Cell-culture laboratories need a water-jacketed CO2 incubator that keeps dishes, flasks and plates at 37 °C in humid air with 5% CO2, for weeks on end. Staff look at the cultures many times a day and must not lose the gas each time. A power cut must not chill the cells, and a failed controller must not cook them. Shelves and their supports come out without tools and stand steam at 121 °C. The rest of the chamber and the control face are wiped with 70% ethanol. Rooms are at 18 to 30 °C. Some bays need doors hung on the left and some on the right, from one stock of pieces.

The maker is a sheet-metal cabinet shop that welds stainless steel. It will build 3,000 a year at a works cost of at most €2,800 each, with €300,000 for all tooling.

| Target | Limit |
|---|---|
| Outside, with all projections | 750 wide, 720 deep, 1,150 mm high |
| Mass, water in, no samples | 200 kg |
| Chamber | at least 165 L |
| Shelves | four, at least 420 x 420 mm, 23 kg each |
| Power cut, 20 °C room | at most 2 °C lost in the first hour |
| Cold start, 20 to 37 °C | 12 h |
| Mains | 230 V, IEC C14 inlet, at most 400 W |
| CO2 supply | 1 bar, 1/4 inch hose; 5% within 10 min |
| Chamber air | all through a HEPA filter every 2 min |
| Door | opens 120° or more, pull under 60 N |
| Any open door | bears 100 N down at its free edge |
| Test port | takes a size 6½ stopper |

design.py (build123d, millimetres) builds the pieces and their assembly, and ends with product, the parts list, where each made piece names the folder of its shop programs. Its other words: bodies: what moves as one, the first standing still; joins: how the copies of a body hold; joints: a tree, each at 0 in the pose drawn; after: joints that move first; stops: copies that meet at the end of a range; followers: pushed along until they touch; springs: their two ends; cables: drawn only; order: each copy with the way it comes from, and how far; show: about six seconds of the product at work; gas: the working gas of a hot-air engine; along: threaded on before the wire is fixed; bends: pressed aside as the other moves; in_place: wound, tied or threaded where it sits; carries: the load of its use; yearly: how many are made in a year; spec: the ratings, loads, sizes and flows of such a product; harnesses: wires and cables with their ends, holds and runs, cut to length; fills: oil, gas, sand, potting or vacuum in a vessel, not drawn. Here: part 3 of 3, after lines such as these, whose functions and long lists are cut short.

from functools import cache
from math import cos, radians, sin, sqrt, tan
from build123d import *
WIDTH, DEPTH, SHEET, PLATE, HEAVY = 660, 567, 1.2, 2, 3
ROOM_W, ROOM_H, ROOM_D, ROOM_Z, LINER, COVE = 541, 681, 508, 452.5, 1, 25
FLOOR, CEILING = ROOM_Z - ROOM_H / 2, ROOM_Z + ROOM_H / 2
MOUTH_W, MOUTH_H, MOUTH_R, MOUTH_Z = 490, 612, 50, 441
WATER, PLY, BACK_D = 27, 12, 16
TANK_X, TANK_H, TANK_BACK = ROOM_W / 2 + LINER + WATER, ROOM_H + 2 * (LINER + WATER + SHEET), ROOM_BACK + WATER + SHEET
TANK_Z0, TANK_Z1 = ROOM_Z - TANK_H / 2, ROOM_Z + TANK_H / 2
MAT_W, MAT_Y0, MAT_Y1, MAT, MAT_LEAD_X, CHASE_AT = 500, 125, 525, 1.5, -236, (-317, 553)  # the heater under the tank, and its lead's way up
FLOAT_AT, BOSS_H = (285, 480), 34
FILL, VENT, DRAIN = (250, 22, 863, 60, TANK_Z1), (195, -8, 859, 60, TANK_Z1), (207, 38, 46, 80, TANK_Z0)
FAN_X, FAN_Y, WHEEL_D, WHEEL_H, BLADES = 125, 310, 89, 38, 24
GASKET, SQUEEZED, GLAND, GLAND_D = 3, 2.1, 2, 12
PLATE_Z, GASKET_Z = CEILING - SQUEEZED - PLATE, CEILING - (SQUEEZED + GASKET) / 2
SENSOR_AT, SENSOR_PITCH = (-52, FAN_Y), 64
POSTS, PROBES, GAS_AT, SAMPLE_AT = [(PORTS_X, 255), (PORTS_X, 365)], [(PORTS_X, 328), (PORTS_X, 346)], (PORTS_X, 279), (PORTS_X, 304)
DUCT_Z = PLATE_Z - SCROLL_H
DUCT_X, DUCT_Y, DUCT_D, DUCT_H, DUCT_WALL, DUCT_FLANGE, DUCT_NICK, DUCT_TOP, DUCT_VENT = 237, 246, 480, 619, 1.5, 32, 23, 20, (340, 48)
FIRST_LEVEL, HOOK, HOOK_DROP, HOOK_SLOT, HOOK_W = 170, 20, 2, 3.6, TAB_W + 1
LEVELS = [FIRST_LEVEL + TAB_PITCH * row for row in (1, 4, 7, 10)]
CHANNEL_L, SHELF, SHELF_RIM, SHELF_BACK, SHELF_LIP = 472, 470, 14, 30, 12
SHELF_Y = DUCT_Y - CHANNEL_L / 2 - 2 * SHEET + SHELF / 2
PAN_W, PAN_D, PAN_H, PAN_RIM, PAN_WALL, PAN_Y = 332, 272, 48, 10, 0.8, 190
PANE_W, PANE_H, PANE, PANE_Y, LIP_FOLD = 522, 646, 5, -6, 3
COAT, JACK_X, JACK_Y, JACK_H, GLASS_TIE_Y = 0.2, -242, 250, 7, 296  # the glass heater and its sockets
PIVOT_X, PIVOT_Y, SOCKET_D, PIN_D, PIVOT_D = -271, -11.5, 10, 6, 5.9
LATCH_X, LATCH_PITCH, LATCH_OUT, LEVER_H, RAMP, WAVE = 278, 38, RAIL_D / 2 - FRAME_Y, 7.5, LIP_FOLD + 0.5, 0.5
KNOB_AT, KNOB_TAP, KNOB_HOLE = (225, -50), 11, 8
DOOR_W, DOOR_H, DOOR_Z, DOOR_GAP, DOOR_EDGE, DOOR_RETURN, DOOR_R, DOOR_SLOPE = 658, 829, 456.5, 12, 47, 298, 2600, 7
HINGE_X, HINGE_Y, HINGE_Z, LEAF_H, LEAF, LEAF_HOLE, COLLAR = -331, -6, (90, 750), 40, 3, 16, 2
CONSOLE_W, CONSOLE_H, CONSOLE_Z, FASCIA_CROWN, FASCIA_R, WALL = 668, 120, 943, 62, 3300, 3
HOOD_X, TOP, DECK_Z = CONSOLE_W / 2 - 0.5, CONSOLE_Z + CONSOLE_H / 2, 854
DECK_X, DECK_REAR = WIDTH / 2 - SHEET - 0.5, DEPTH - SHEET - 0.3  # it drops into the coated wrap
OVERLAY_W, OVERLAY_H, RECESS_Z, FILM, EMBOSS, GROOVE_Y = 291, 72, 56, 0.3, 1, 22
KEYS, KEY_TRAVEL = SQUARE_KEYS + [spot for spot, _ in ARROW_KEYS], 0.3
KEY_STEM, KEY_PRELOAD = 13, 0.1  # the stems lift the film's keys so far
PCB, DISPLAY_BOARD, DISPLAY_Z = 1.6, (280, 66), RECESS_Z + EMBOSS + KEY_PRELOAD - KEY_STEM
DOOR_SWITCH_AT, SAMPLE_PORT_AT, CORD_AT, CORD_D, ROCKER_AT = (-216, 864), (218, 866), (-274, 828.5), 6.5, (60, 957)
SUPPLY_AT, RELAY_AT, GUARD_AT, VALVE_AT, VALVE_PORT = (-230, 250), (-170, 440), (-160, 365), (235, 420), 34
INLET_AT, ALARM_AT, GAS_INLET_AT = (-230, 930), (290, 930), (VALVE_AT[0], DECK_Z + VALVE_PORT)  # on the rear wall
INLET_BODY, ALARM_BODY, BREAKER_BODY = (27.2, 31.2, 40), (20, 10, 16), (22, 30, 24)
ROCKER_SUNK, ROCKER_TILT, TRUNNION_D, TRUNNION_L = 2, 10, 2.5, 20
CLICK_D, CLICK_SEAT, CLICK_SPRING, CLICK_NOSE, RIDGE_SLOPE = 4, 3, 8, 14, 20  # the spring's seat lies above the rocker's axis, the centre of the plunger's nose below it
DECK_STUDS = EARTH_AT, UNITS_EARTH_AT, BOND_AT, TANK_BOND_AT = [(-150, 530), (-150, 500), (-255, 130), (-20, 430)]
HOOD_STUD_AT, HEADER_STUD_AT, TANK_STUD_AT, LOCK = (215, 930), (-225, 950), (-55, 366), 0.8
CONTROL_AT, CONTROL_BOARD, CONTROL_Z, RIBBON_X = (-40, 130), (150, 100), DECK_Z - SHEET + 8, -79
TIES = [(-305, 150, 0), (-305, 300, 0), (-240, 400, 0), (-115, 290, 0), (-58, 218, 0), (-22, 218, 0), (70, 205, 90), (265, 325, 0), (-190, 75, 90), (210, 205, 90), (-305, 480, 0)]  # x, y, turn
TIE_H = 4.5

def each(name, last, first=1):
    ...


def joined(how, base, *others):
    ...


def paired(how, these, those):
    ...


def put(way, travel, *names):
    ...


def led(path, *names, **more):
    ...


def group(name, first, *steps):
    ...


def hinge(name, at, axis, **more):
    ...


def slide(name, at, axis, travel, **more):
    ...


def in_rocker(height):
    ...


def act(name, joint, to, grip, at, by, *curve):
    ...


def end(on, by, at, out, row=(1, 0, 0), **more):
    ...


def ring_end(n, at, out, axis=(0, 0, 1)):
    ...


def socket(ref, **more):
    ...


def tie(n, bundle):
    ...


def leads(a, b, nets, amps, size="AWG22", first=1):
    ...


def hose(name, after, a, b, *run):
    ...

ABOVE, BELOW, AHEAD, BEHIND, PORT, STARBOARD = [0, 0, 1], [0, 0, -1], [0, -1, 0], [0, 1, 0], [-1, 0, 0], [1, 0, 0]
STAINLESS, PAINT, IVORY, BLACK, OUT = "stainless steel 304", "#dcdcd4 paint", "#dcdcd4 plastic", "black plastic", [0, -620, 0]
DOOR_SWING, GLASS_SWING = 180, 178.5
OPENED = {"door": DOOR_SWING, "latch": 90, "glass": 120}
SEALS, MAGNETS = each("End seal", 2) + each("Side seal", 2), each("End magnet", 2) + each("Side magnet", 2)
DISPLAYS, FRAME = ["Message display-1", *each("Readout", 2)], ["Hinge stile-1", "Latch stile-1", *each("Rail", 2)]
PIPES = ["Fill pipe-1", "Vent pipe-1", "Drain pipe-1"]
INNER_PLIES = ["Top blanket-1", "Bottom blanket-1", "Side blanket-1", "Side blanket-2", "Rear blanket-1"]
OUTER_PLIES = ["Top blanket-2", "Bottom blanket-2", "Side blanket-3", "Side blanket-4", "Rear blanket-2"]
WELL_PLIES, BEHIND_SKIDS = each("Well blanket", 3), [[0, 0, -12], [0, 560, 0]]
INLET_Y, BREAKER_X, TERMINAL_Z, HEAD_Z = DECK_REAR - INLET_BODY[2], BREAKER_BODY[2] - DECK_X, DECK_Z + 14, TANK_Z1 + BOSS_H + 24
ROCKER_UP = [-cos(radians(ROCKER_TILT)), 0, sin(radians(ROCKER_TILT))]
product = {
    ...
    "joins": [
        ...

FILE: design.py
        *paired("press", ["Stopper-1", "Fill cap-1", "Drain valve-1"], ["Access tube-1", "Fill barb-1", "Drain pipe-1"]),  # the drain valve grips by a collet
        *joined("snap", "Blower plate-1", *each("Grommet", 3)),
        *joined("snap", "Header-1", "Fill grommet-1", "Vent grommet-1", "Hole plug-1", "Cord grommet-1", "Door switch-1"),
        *joined("snap", "Deck-1", "Mains inlet-1", "Breaker-1", "Alarm socket-1", "Lead grommet-1"),
        *paired("snap", ["Inner gasket-1", "Wheel clip-1", "Port grommet-1", *each("Foam plug", 2)], ["Tank front-1", "Motor shaft-1", "Wrap-1", *each("Door cap", 2)]),
        *paired("glue", INNER_PLIES, ["Jacket-1", "Heater-1", *each("Jacket side", 2), "Jacket-1"]),  # the blankets are taped on
        *paired("glue", OUTER_PLIES + WELL_PLIES, [*INNER_PLIES, "Chamber shell-1", *WELL_PLIES]),
        *paired("glue", ["Heater-1", "Tie mount-12", *each("Bumper", 2)], ["Jacket-1", "Glass heater-1", "Wrap-1", "Wrap-1"]),
        *joined("glue", "Door skin-1", "Door foam-1", "Door liner-1", "Badge-1"),
        *joined("glue", "Door liner-1", "Door foam-1", *SEALS),
        *paired("press", MAGNETS, SEALS),  # the strips are slid into their pockets
        *joined("glue", "Glass pane-1", *FRAME, "Glass heater-1"),
        *joined("glue", "Window-1", "Fascia-1", "Overlay-1"),
        *joined("glue", "Deck-1", *each("Tie mount", len(TIES))),
        *joined("solder", "Display board-1", *DISPLAYS, *each("Key switch", 7)),
        *joined("rests", "Chamber shell-1", *each("Side duct", 2)),
        *paired("rests", each("Channel", 8), 4 * each("Side duct", 2)),
    ],
    "joints": [
        # The magnet inside the seal holds the door shut; open, it can be lifted off its pins
        hinge("door", [HINGE_X, HINGE_Y, DOOR_Z], BELOW, range=[0, DOOR_SWING], lifts_off=True, holds_by=["Side seal-1", "Front panel-1"]),
        hinge("latch", [LATCH_X, 0, MOUTH_Z], BEHIND, range=[0, 90], after={"door": DOOR_SWING}, holds_by=["Wave washer-1", "Latch lever-1"]),
        hinge("glass", [PIVOT_X, PIVOT_Y, MOUTH_Z], BELOW, range=[0, GLASS_SWING], after={"door": DOOR_SWING, "latch": 90}, holds_by="hand"),
        hinge("fan", [FAN_X, FAN_Y, PLATE_Z], BELOW),
        hinge("rocker", in_rocker(0), AHEAD, range=[0, 2 * ROCKER_TILT], holds_by=["Rocker plunger-1", "Breaker-1"]),
        slide("click", in_rocker(-CLICK_NOSE), ROCKER_UP, 1, on="rocker"),
        slide("plunger", [DOOR_SWITCH_AT[0], 0, DOOR_SWITCH_AT[1]], AHEAD, 4, after={"door": DOOR_SWING}),
        slide("pan", [0, PAN_Y, FLOOR], ABOVE, 30, loose=True, after=OPENED),
        slide("filter", [FAN_X, FAN_Y, DUCT_Z], BELOW, 10, comes_out=True, after=OPENED, holds_by=["O-ring-1", "HEPA filter-1"]),
        *[slide(f"shelf {n}", [0, SHELF_Y, z], AHEAD, SHELF, comes_out=True, after=OPENED) for n, z in enumerate(LEVELS, 1)],
        *[slide(f"key {n}", [x, -RECESS_Z, CONSOLE_Z + y], BEHIND, KEY_TRAVEL) for n, (x, y) in enumerate(KEYS, 1)],
    ],
    "stops": [
        {"joint": "door", "at": 0, "between": ["Side seal-1", "Front panel-1"]},
        {"joint": "door", "at": DOOR_SWING, "between": ["Door skin-1", "Bumper-1"]},
        *[{"joint": "latch", "at": at, "between": ["Latch lever-1", "Stop pin-1"]} for at in (0, 90)],
        *[{"joint": "rocker", "at": at, "between": ["Rocker-1", "Breaker-1"]} for at in (0, 2 * ROCKER_TILT)],
    ],
    "followers": [{"joint": "plunger", "between": ["Door plunger-1", "Door cap-1"], "toward": 1},
                  {"joint": "click", "between": ["Rocker plunger-1", "Breaker-1"], "toward": -1}],
    "springs": [{"copy": "Rocker spring-1", "from": ["rocker", in_rocker(CLICK_SEAT)], "to": ["click", in_rocker(CLICK_SEAT - CLICK_SPRING)]}],
    "bends": [["Inner gasket-1", "Glass pane-1"], *[["Window-1", stem] for stem in each("Key stem", 7)]],
    "order": [
        {"put": ["Base-1"]},
        put(BEHIND, 10, *each("Kick nut", 2)),
        put(ABOVE, 40, *each("Foot nut", 4)),
        group("wrap", "Wrap-1", put(BEHIND, 10, *each("Wrap nut", 8))),
        put(ABOVE, 60, "@wrap"),
        *[step for n in range(1, 5) for step in (group(f"foot {n}", f"Foot-{n}", put(ABOVE, 40, f"Lock nut-{n}")), put(BELOW, 40, f"@foot {n}"))],
        group("tank", "Tank front-1",
              put(BEHIND, 20, *each("Receiver", 12)),
              group("chamber", "Chamber shell-1", put(ABOVE, 20, *each("Ceiling stud", 10)), put(BELOW, 20, "Earth stud-7"), put(BEHIND, 30, "Chamber back-1"),
                    *[put(way, 20, *each("Stay", 2 * n, 2 * n - 1)) for n, way in enumerate((BELOW, BEHIND, PORT, STARBOARD), 1)]),
              put(BEHIND, 30, "@chamber"),
              put(BEHIND, 560, "Jacket-1"),
              put(BEHIND, 60, "Access tube-1"),
              put(ABOVE, 50, "Well-1", "Boss-1", *each("Spud", 2)),
              put(ABOVE, 50, *PIPES[:2]),
              put(AHEAD, 20, "Fill barb-1"),
              put(BELOW, 40, "Spud-3"),
              put(BELOW, 40, PIPES[2]),
              put(PORT, 20, "Jacket side-1"),
              put(STARBOARD, 20, "Jacket side-2"),
              *[step for n in (1, 2) for step in (group(f"skid {n}", f"Skid-{n}", put(ABOVE, 60, *each("Skid nut", 2 * n, 2 * n - 1))), put(BELOW, 60, f"@skid {n}"))],
              put(AHEAD, 40, "Drain valve-1"),
              put(BELOW, 60, "Heater-1"),
              *[put(way, 60, ply) if way else led(BEHIND_SKIDS, ply) for ply, way in zip(INNER_PLIES + OUTER_PLIES + WELL_PLIES, 2 * [ABOVE, None, PORT, STARBOARD, BEHIND] + 3 * [ABOVE])]),
        put(ABOVE, 880, "@tank"),
        put(BELOW, 30, *each("Skid screw", 4)),
        put(BEHIND, 20, "Port grommet-1"),
        put(PORT, 20, *each("Bumper", 2)),
        put(AHEAD, 20, "Kick plate-1", "Front panel-1"),
        put(AHEAD, 20, *each("Blanking screw", 6)),
        put(AHEAD, 20, *each("Kick screw", 2)),
        group("deck", "Deck-1",
              put(BELOW, 20, *each("Earth stud", 4), *each("Standoff", 6)),
              put(ABOVE, 60, "Control board-1", "Power supply-1", "Relay-1", "Guard relay-1", "Lead grommet-1", *each("Earth washer", 4), *each("Tie mount", len(TIES))),
              put(BEHIND, 50, "Mains inlet-1", "Alarm socket-1", "Gas inlet-1"),
              put(AHEAD, 30, "Barb nut-2"),
              put(PORT, 40, "Breaker-1", "Rocker-1", "Rocker spring-1", "Rocker plunger-1"),
              group("gas line", "Gas valve-1", put(BEHIND, 30, "Disc filter-2"), put(BEHIND, 30, "Gas hose-1"), put(BEHIND, 110, *each("Hose clamp", 2))),
              led([[0, -20, 0], [0, 0, 60]], "@gas line"),
              put(ABOVE, 40, *each("Board screw", 6), *each("Unit screw", 8), *each("Earth nut", 4))),
        put(ABOVE, 60, "@deck"),
        *[put(way, 20, *each(name, last, last - 1)) for way, last in ((AHEAD, 2), (BEHIND, 4)) for name in ("Deck washer", "Deck screw")],
        *[put(ABOVE, 80, name) for name in ("Earth washer-7", "Earth nut-7")],
        put(ABOVE, 100, "Float switch-1"),

        group("blower", "Blower plate-1",
              put(ABOVE, 20, *each("Scroll stud", 2), *each("Grommet", 3)),
              put(BELOW, 30, *each("Duct spacer", 2), "Barb-1"),
              put(ABOVE, 30, "Barb nut-1", "Plate gasket-1", "Spacer plate-1", *each("Lock washer", 4, 3)),
              put(ABOVE, 30, "Shaft seal-1", *each("Spacer nut", 2)),
              put(ABOVE, 60, "Motor-1", "Motor shaft-1"),
              put(BELOW, 20, *each("Lock washer", 2)),
              put(BELOW, 20, *each("Motor screw", 2)),
              put(PORT, 20, "Wheel clip-1"),
              put(ABOVE, 60, *each("Probe", 2), "Disc filter-1")),
        led([[0, 0, -130], OUT], "@blower"),
        group("sensor", "CO2 sensor-1", put(ABOVE, 50, "Sensor gasket-1")),
        led([[0, 0, -130], OUT], "@sensor"),
        led([[0, 0, -130], OUT], *each("Plate nut", 10)),
        *[led([[0, 0, -130], OUT], name) for name in ("Blower wheel-1", "Lock washer-5", "Wheel nut-1")],
        group("scroll", "Scroll-1", put(BELOW, 20, "O-ring-1")),
        led([[0, 0, -130], OUT], "@scroll"),
        led([[0, 0, -130], OUT], *each("Scroll nut", 2)),
        led([[0, 0, -130], OUT], "Top duct-1"),
        led([[0, 0, -130], OUT], *each("Duct nut", 2)),
        *[led([[0, 0, -25], [-s * 60, 0, 0], OUT], f"Side duct-{n}", turn={"at": [s * DUCT_X, 0, DUCT_Z - 17], "axis": [0, s, 0], "angle": 30}) for n, s in ((1, -1), (2, 1))],
        led([[0, 0, -60], OUT], "HEPA filter-1"),
        group("stopper", "Stopper-1", put(AHEAD, 30, "Disc filter-3")),
        led([[0, -60, 0], [60, 0, -40], OUT], "@stopper"),
        *[led([[0, 0, HOOK_DROP + 0.25], [0, s * HOOK_W, 0], [0, 0, 8.75], [-s * 40, 0, 0], OUT], *each("Channel", 8)[n::2]) for n, s in ((0, -1), (1, 1))],
        led([[0, 0, 30], OUT], "Humidity pan-1"),
        put(AHEAD, 500, *each("Shelf", 4)),
        put(AHEAD, 20, "Inner gasket-1"),
        *[group(f"pivot {n}", f"Pivot bracket-{n}", put(way, 20, f"Pivot pin-{n}")) for n, way in ((1, ABOVE), (2, BELOW))],
        put(AHEAD, 30, "@pivot 1"),
        put(AHEAD, 20, *each("Panel screw", 2)),
        group("glass door", "Glass pane-1",
              put(AHEAD, 20, "Glass heater-1", "Knob washer-2"),
              put(ABOVE, 20, "Rail-1"), put(BELOW, 20, "Rail-2"), put(PORT, 20, FRAME[0]), put(STARBOARD, 20, FRAME[1]),
              put(BELOW, 30, "Lower bush-1"), put(ABOVE, 30, "Upper bush-1"),
              put(AHEAD, 20, "Knob-1", "Tie mount-12"), put(BEHIND, 20, "Knob washer-1"), put(BEHIND, 20, "Knob screw-1")),
        led([[0, 0, 15], [0, -50, 0]], "@glass door"),
        led([[0, 0, 15], [0, -50, 0]], "@pivot 2"),
        group("latch", "Latch plate-1", put(AHEAD, 20, "Latch post-1"), put(AHEAD, 20, "Stop pin-1")),
        put(AHEAD, 30, "@latch"),
        put(AHEAD, 30, *each("Panel screw", 6, 3), *each("Spare screw", 4)),
        *[put(AHEAD, 30, f"{name}-1") for name in ("Wave washer", "Latch lever", "Shoulder screw")],
        *[step for n in (1, 2) for step in (group(f"hinge {n}", f"Hinge leaf-{n}", put(ABOVE, 30, f"Hinge pin-{n}"), put(ABOVE, 30, f"Thrust washer-{n}")), put(AHEAD, 30, f"@hinge {n}"))],
        put(AHEAD, 20, *each("Leaf screw", 4)),
        group("console", "Header-1",
              put(BELOW, 20, *each("Top nut", 2)),
              put(AHEAD, 40, "Fill grommet-1", "Vent grommet-1", "Hole plug-1", "Cord grommet-1", "Barb-2", "Earth stud-6"),
              put(AHEAD, 40, "Door switch-1", "Door plunger-1"),
              put(BEHIND, 30, "Barb nut-3", "Earth washer-6"),
              put(BEHIND, 30, "Earth nut-6"),
              group("fascia", "Fascia-1",
                    put(AHEAD, 20, "Window-1"), put(AHEAD, 20, "Overlay-1"),
                    group("display", "Display board-1", put(AHEAD, 20, *DISPLAYS), *[put(AHEAD, 20, f"Key switch-{n}", f"Key stem-{n}") for n in range(1, 8)]),
                    put(BEHIND, 70, "@display"), put(BEHIND, 60, *each("Display screw", 6))),
              put(AHEAD, 30, "@fascia"),
              put(BEHIND, 50, *each("Fascia screw", 4))),
        put(AHEAD, 80, "@console"),
        put(AHEAD, 80, *each("Header screw", 2), "Fill cap-1"),
        group("hood", "Hood-1", put(PORT, 20, "Earth stud-5"), *[put(STARBOARD, 20, name) for name in ("Earth washer-5", "Earth tab-1", "Earth nut-5")]),
        put(ABOVE, 130, "@hood"),
        put(BEHIND, 20, *each("Hood screw", 2)),
        put(ABOVE, 20, *each("Top screw", 2)),
        group("outer door", "Door skin-1",
              *[led([[0, -5, 0], [s * 40, 0, 0], [0, 40, 0]], *each("Door nut", last, last - 3)) for s, last in ((1, 4), (-1, 8))],
              put(ABOVE, 40, "Door cap-1"), put(BELOW, 40, "Door cap-2"),
              put(BEHIND, 40, "Door liner-1"),
              {"put": ["Door foam-1"], "in_place": "poured"},
              put(BEHIND, 20, *each("Foam plug", 2), *each("Spare screw", 8, 5)),
              *[step for seal, strip, way in zip(SEALS, MAGNETS, (PORT, PORT, ABOVE, ABOVE)) for step in (group(seal, seal, put(way, 800, strip)), put(BEHIND, 20, f"@{seal}"))],
              put(BEHIND, 20, *each("Hinge leaf", 4, 3)), put(BEHIND, 20, *each("Door screw", 4)), put(AHEAD, 20, "Badge-1")),
        led([[0, 0, 26], [-60, 0, 0]], "@outer door", turn={"at": [HINGE_X, HINGE_Y, 0], "axis": BELOW, "angle": 90}),
    ],
    "harnesses": [
        {"name": "Mains", "after": "@console",
         "ends": {"inlet": end("Mains inlet-1", "spade 6.3", (INLET_AT[0], INLET_Y, INLET_AT[1]), AHEAD, pins={pin: [INLET_AT[0] + x, INLET_Y, INLET_AT[1] + z] for pin, x, z in (("L", -9, -5), ("N", 9, -5), ("PE", 0, 6))}),
                  "breaker": end("Breaker-1", "spade 6.3", (BREAKER_X, *ROCKER_AT), STARBOARD, BEHIND, pins={str(n + 1): [BREAKER_X, ROCKER_AT[0] + 11 * (n % 2 - 0.5), ROCKER_AT[1] - 16 * (n // 2 - 0.5)] for n in range(4)}),
                  "supply": end("Power supply-1", "ferrule", (SUPPLY_AT[0], SUPPLY_AT[1] + 64.5, TERMINAL_Z), BEHIND, pitch=9.5),
                  "relay": end("Relay-1", "ferrule", (RELAY_AT[0] - 22.5, RELAY_AT[1], TERMINAL_Z), PORT, BEHIND, pitch=20),
                  "guard": end("Guard relay-1", "ferrule", (GUARD_AT[0] - 22.5, GUARD_AT[1], TERMINAL_Z), PORT, BEHIND, pitch=20),
                  "heater": end("Heater-1", "lead", (MAT_LEAD_X, MAT_Y1, TANK_Z0 - 6), BEHIND, pitch=3),
                  "earth": ring_end(1, (*EARTH_AT, DECK_Z), PORT), "frame": ring_end(2, (*UNITS_EARTH_AT, DECK_Z), PORT)},
         "holds": {"front": tie(1, 6), "side": tie(2, 6), "hub": tie(3, 9), "back": tie(11, 4),
                   **{name: {"by": "tape", "on": "Rear blanket-1", "at": [-TANK_X - 13, TANK_BACK + PLY / 2, z], "along": ABOVE, "after": "Rear blanket-2"} for name, z in (("low", 150), ("middle", 450), ("high", 750))}},
         "runs": [["breaker", 200, [-270, 75, 935], [-295, 110, 875], "front", 152, "side", 140, [-285, 350, 864], [-250, 365, 864], "hub"], ["supply", 85, "hub"],
                  ["hub", 80, "relay"], ["hub", 80, [-232, 372, 866], "guard"],
                  {"via": ["hub", 130, [-262, 432, 862], [-295, 448, 862], "back", 205, [-310, 520, 872], [-316, 545, 876], [*CHASE_AT, DECK_Z], "high", 303, "middle", 303, "low", 170, [-316, 552, 90], [-295, 552, 74], [-250, 548, 75], "heater"], "cover": "sleeve"},
                  ["hub", 170, [-235, 455, 895], "inlet"],
                  ["hub", 195, [-228, 480, 862], [-200, 522, 860], "earth"], ["hub", 165, [-222, 465, 860], [-198, 495, 860], "frame"]],
         "wires": [[net, a, b, f"0.75 mm2 {colour}", 1.3] for net, a, b, colour in (
             ("L", "inlet.L", "breaker.1", "brown"), ("N", "inlet.N", "breaker.2", "blue"), ("L1", "breaker.3", "supply.1", "brown"), ("N1", "breaker.4", "supply.2", "blue"),
             ("L1", "supply.1", "guard.1", "brown"), ("L2", "guard.2", "relay.1", "black"), ("L3", "relay.2", "heater.1", "black"), ("N1", "supply.2", "heater.2", "blue"),
             ("PE", "inlet.PE", "earth.1", "green-yellow"), ("PE", "frame.1", "supply.3", "green-yellow"))]},
        {"name": "Bonding", "after": "@console",
         "ends": {"deck": ring_end(3, (*BOND_AT, DECK_Z), BEHIND), "hood": end("Earth tab-1", "spade 6.3", (SHEET - HOOD_X + LOCK + 9, HOOD_STUD_AT[0], HOOD_STUD_AT[1] - 9 + LOCK / 2), STARBOARD, BEHIND),
                  "header": ring_end(6, (HEADER_STUD_AT[0], SHEET, HEADER_STUD_AT[1]), BELOW, BEHIND)},
         "runs": [["deck", 340, [-250, 168, 885], [-205, 195, 925], [-170, 240, 935], [-215, 255, 930], [-270, 220, 922], "hood"], ["deck", 235, [-245, 165, 875], [-228, 120, 905], [-225, 30, 905], "header"]],
         "wires": [["PE", "deck.1", f"{to}.1", "0.75 mm2 green-yellow"] for to in ("hood", "header")]},
        {"name": "Tank bonding", "after": "Earth nut-7",
         "ends": {"deck": ring_end(4, (*TANK_BOND_AT, DECK_Z), AHEAD), "tank": ring_end(7, (*TANK_STUD_AT, CEILING + LINER), STARBOARD)},
         "runs": [["deck", 125, [-20, 380, 864], [-18, 366, 820], "tank"]], "wires": [["PE", "deck.1", "tank.1", "0.75 mm2 green-yellow"]]},
        {"name": "Supply", "after": "@deck",
         "ends": {"board": socket("J1"), "supply": end("Power supply-1", "ferrule", (SUPPLY_AT[0] + 25, SUPPLY_AT[1] - 64.5, TERMINAL_Z), AHEAD, pitch=9.5)},
         "runs": [["board", 155, [-125, 157, 905], [-190, 150, 878], "supply"]], "wires": leads("board", "supply", "VIN GND", 2.8, "AWG18")},
        {"name": "Relay", "after": "@deck",
         "ends": {"board": socket("J3"), "relay": end("Relay-1", "ferrule", (RELAY_AT[0] + 22.5, RELAY_AT[1], TERMINAL_Z), STARBOARD, BEHIND, pitch=20),
                  "guard": end("Guard relay-1", "ferrule", (GUARD_AT[0] + 22.5, GUARD_AT[1], TERMINAL_Z), STARBOARD, BEHIND, pitch=20)},
         "holds": {"tie": tie(4, 4)}, "runs": [["board", 150, [-95, 192, 895], "tie", 195, [-92, 350, 866], [-100, 420, 866], "relay"], ["tie", 100, [-102, 340, 866], "guard"]],
         "wires": leads("board", "relay", "+24V HEAT_N", 0.02) + leads("board", "guard", "+24V GUARD_N", 0.04, first=3)},
        {"name": "Sensors", "after": "@sensor",
         "ends": {"gas": socket("J4"), "heat": socket("J5"), "sensor": end("CO2 sensor-1", "lead", (*SENSOR_AT, PLATE_Z + 42), ABOVE, pitch=2),
                  **{f"probe{n}": end(f"Probe-{n}", "lead", (*at, PLATE_Z + PLATE + 14), ABOVE, pitch=2) for n, at in enumerate(PROBES, 1)}},
         "holds": {"left": tie(5, 3.5), "right": tie(6, 4)},
         "runs": [["gas", 80, [-58, 184, 892], "left", 120, [-54, 280, 866], "sensor"], ["heat", 80, [-24, 184, 892], "right", 170, [0, 300, 860], "probe1"], ["right", 195, [-8, 320, 862], "probe2"]],
         "wires": leads("gas", "sensor", "+5V CO2 GND", 0.05) + leads("heat", "probe1", "T1 GND", 0.001) + leads("heat", "probe2", "T2 GND", 0.001, first=3)},
        {"name": "Units", "after": "@sensor",
         "ends": {"j6": socket("J6"), "j7": socket("J7"), "j8": socket("J8"), "motor": end("Motor-1", "lead", (FAN_X, FAN_Y - 18, PLATE_Z + PLATE + GLAND + 52), ABOVE, pitch=2),
                  "valve": end("Gas valve-1", "lead", (VALVE_AT[0] + 13, VALVE_AT[1], DECK_Z + 45), STARBOARD, BEHIND, pitch=2), "float": end("Float switch-1", "lead", (*FLOAT_AT, HEAD_Z), ABOVE, pitch=2),
                  "j12": socket("J12"), "alarm": end("Alarm socket-1", "solder", (ALARM_AT[0], DECK_REAR - ALARM_BODY[2], ALARM_AT[1]), AHEAD, pitch=5)},
         "holds": {"hub": tie(7, 6), "middle": tie(10, 5), "side": tie(8, 5)},
         "runs": [["j6", 125, [12, 196, 896], "hub"], ["j7", 115, [22, 190, 892], "hub"], ["j8", 95, [32, 184, 888], "hub"], ["hub", 145, [115, 225, 864], [124, 275, 872], "motor"],
                  ["hub", 142, "middle", 148, [258, 235, 861], "side", 130, [275, 400, 890], "valve"], ["side", 190, [288, 445, 905], "float"],
                  ["j12", 115, [30, 165, 892], [42, 200, 872], "hub"], ["side", 260, [295, 400, 895], [300, 480, 935], "alarm"]],
         "wires": leads("j6", "motor", "+24V GND", 0.25) + leads("j7", "valve", "+24V VALVE_N", 0.09) + leads("j8", "float", "FLOAT GND", 0.001, "AWG24") + leads("j12", "alarm", "NO COM NC", 0.5)},
        {"name": "Door switch", "after": "@console",
         "ends": {"board": socket("J9"), "switch": end("Door switch-1", "lead", (DOOR_SWITCH_AT[0], 26, DOOR_SWITCH_AT[1]), BEHIND, pitch=2)},
         "runs": [["board", 165, [-122, 84, 890], [-195, 52, 862], "switch"]], "wires": leads("board", "switch", "DOOR GND", 0.001)},
        {"name": "Glass heater", "after": "@console",
         "ends": {"board": socket("J2", fitted_in_place=True), "glass": end("Glass heater-1", "Micro-Fit 2x1", (JACK_X, PANE_Y - PANE - JACK_H / 2, MOUTH_Z + JACK_Y), ABOVE)},
         "holds": {"tie": tie(9, 3.5), "grip": {"by": "Cord grommet-1", "at": [CORD_AT[0], SHEET / 2, CORD_AT[1]], "along": BEHIND},
                   "door": {"tie": "Tie mount-12", "at": [JACK_X, PANE_Y - PANE - COAT - TIE_H - 1.75, MOUTH_Z + GLASS_TIE_Y], "along": ABOVE}},
         "runs": [["board", 135, [-122, 108, 902], "tie", 155, [-245, 60, 861], [-252, 17, 856], [-258, 14, 836], "grip", 118, [-268, -19, 815], [-252, -24, 780], "door", 40, "glass"]],
         "wires": leads("board", "glass", "+24V GLASS_N", 2.4, "AWG22 silicone")},
        {"name": "Ribbon", "after": "@console",
         "ends": {"control": socket("J11", exit=AHEAD), "display": {"board": "Display board-1", "ref": "J1", "exit": BELOW}},
         "runs": [["control", 150, [RIBBON_X, 40, 890], [RIBBON_X, -10, 898], "display"]],
         "cables": [{"kind": "ribbon 10-way", "from": "control", "to": "display",
                     "cores": [[net, str(pin), str(pin), "grey", 0.35] for pin, net in enumerate("+5V GND MOSI SCK LATCH KEYS CS1 CS2 CS3 GND".split(), 1)]}]},
        hose("Gas feed", "@sensor", end("Gas valve-1", "fitting", (VALVE_AT[0], VALVE_AT[1] - 26, DECK_Z + VALVE_PORT), AHEAD), end("Barb-1", "fitting", (*GAS_AT, PLATE_Z + 19), ABOVE), 345, [205, 310, 885], [90, 270, 898]),
        hose("Gas sample", "@console", end("Barb-2", "fitting", (SAMPLE_PORT_AT[0], 19, SAMPLE_PORT_AT[1]), BEHIND), end("Disc filter-1", "fitting", (*SAMPLE_AT, PLATE_Z + PLATE + 37), ABOVE), 445, [190, 130, 895], [70, 265, 930]),
    ],
    "show": [
        {"light": True, "move": {"key 2": KEY_TRAVEL}, "seconds": 0.5},
        {"move": {"door": 130}, "seconds": 1.5},
        {"move": {"latch": 90}, "seconds": 0.6},
        {"move": {"glass": 110}, "seconds": 1.2},
        {"move": {"shelf 3": 220, "fan": 1440}, "seconds": 1.2},
        {"move": {"shelf 3": 0, "fan": 2880}, "seconds": 1},
    ],
    "carries": [{"on": [f"Shelf-{n}"], "newtons": 226} for n in range(1, 5)],
    "fills": [{"in": "Jacket-1", "of": "water", "litres": 43.5}, {"in": "Humidity pan-1", "of": "water", "litres": 3}],
    "spec": {
        "size": [668, 635, 1003], "grams": 166000, "volts": 230, "watts": 250, "rpm": 2800, "hot": {"Heater-1": 70, "Glass heater-1": 60},  # the mass is with the jacket full
        "loads": [{"in": "Chamber shell-1", "bar": 0.002}, {"in": "Jacket-1", "bar": 0.07}],  # both are vented: the fan's pressure, and the head of water
        "flows": [{"of": "air", "bar": 0.002, "in": [FAN_X, FAN_Y, DUCT_Z - 25], "out": [FAN_X - 70, FAN_Y - 37, DUCT_Z + 25], "bore": 30},
                  {"of": "water", "bar": 0.07, "in": [FILL[0], FILL[1] + 10, FILL[2]], "out": [DRAIN[0], DRAIN[1] + 5, DRAIN[2]], "bore": 6}],
        "wetted": ["Tank front-1", "Jacket-1", *each("Jacket side", 2), "Chamber shell-1", "Chamber back-1", "Blower plate-1", "Scroll-1", "Blower wheel-1", "Humidity pan-1", "Top duct-1",
                   *each("Side duct", 2), *each("Channel", 8), *each("Shelf", 4), "Inner gasket-1", "Glass pane-1", "Stopper-1"],
        "meets": ["water", "ethanol"], "range_c": [5, 55],
        "acts": [
            act("rocker switch on", "rocker", 2 * ROCKER_TILT, "Rocker-1", [-DECK_X - 5.5, ROCKER_AT[0], ROCKER_AT[1] - 8], ["Rocker spring-1", ["Rocker plunger-1", "Breaker-1"]], (0, 5.2), (7, 5.1), (10, 1.4), (13, -1.5), (19.5, -1.8), (20, 0)),
            act("key press", "key 2", KEY_TRAVEL, "Key stem-2", [KEYS[1][0], -DISPLAY_Z - KEY_STEM, CONSOLE_Z], [["Key stem-2", "Key switch-2"], ["Window-1", "Key stem-2"]], (0, 0.1), (0.17, 3), (0.25, 2.3), (KEY_TRAVEL, 5)),
            act("door", "door", 130, "Door skin-1", [DOOR_W / 2 - 5, -DOOR_GAP, 600], [*MAGNETS, ["Hinge pin-1", "Hinge leaf-3"]], (0, 35), (0.3, 18), (1, 3), (3, 1), (130, 1)),
            act("twist latch open", "latch", 90, "Latch lever-1", [LATCH_X - 28, -LATCH_OUT - 12, MOUTH_Z - 1.5], [["Latch lever-1", "Latch stile-1"], "Wave washer-1"], (0, 7), (15, 6), (70, 5), (80, 4), (90, 4)),
            act("swing glass door", "glass", 110, "Knob-1", [KNOB_AT[0], PANE_Y - PANE - 15, MOUTH_Z + KNOB_AT[1]], [["Lower bush-1", "Pivot pin-1"], "tack of the silicone lip"], (0, 4), (1, 1), (110, 0.5)),
            act("drawer", "shelf 3", 250, "Shelf-3", [0, SHELF_Y - SHELF / 2 + SHEET, LEVELS[2] - 8], [["Shelf-3", "Channel-5"], ["Shelf-3", "Channel-6"]], (0, 8), (2, 6), (250, 6)),
            act("lift", "pan", 30, "Humidity pan-1", [0, PAN_Y - PAN_D / 2 - PAN_RIM + 2, FLOOR + PAN_H - PAN_WALL], ["weight of pan and water"], (0, 38), (30, 38)),
            act("pull filter off", "filter", 10, "HEPA filter-1", [FAN_X, FAN_Y - 55, DUCT_Z - 22], [["O-ring-1", "HEPA filter-1"]], (0, 28), (2, 20), (9, 20), (10, 8)),
        ],
    },
}
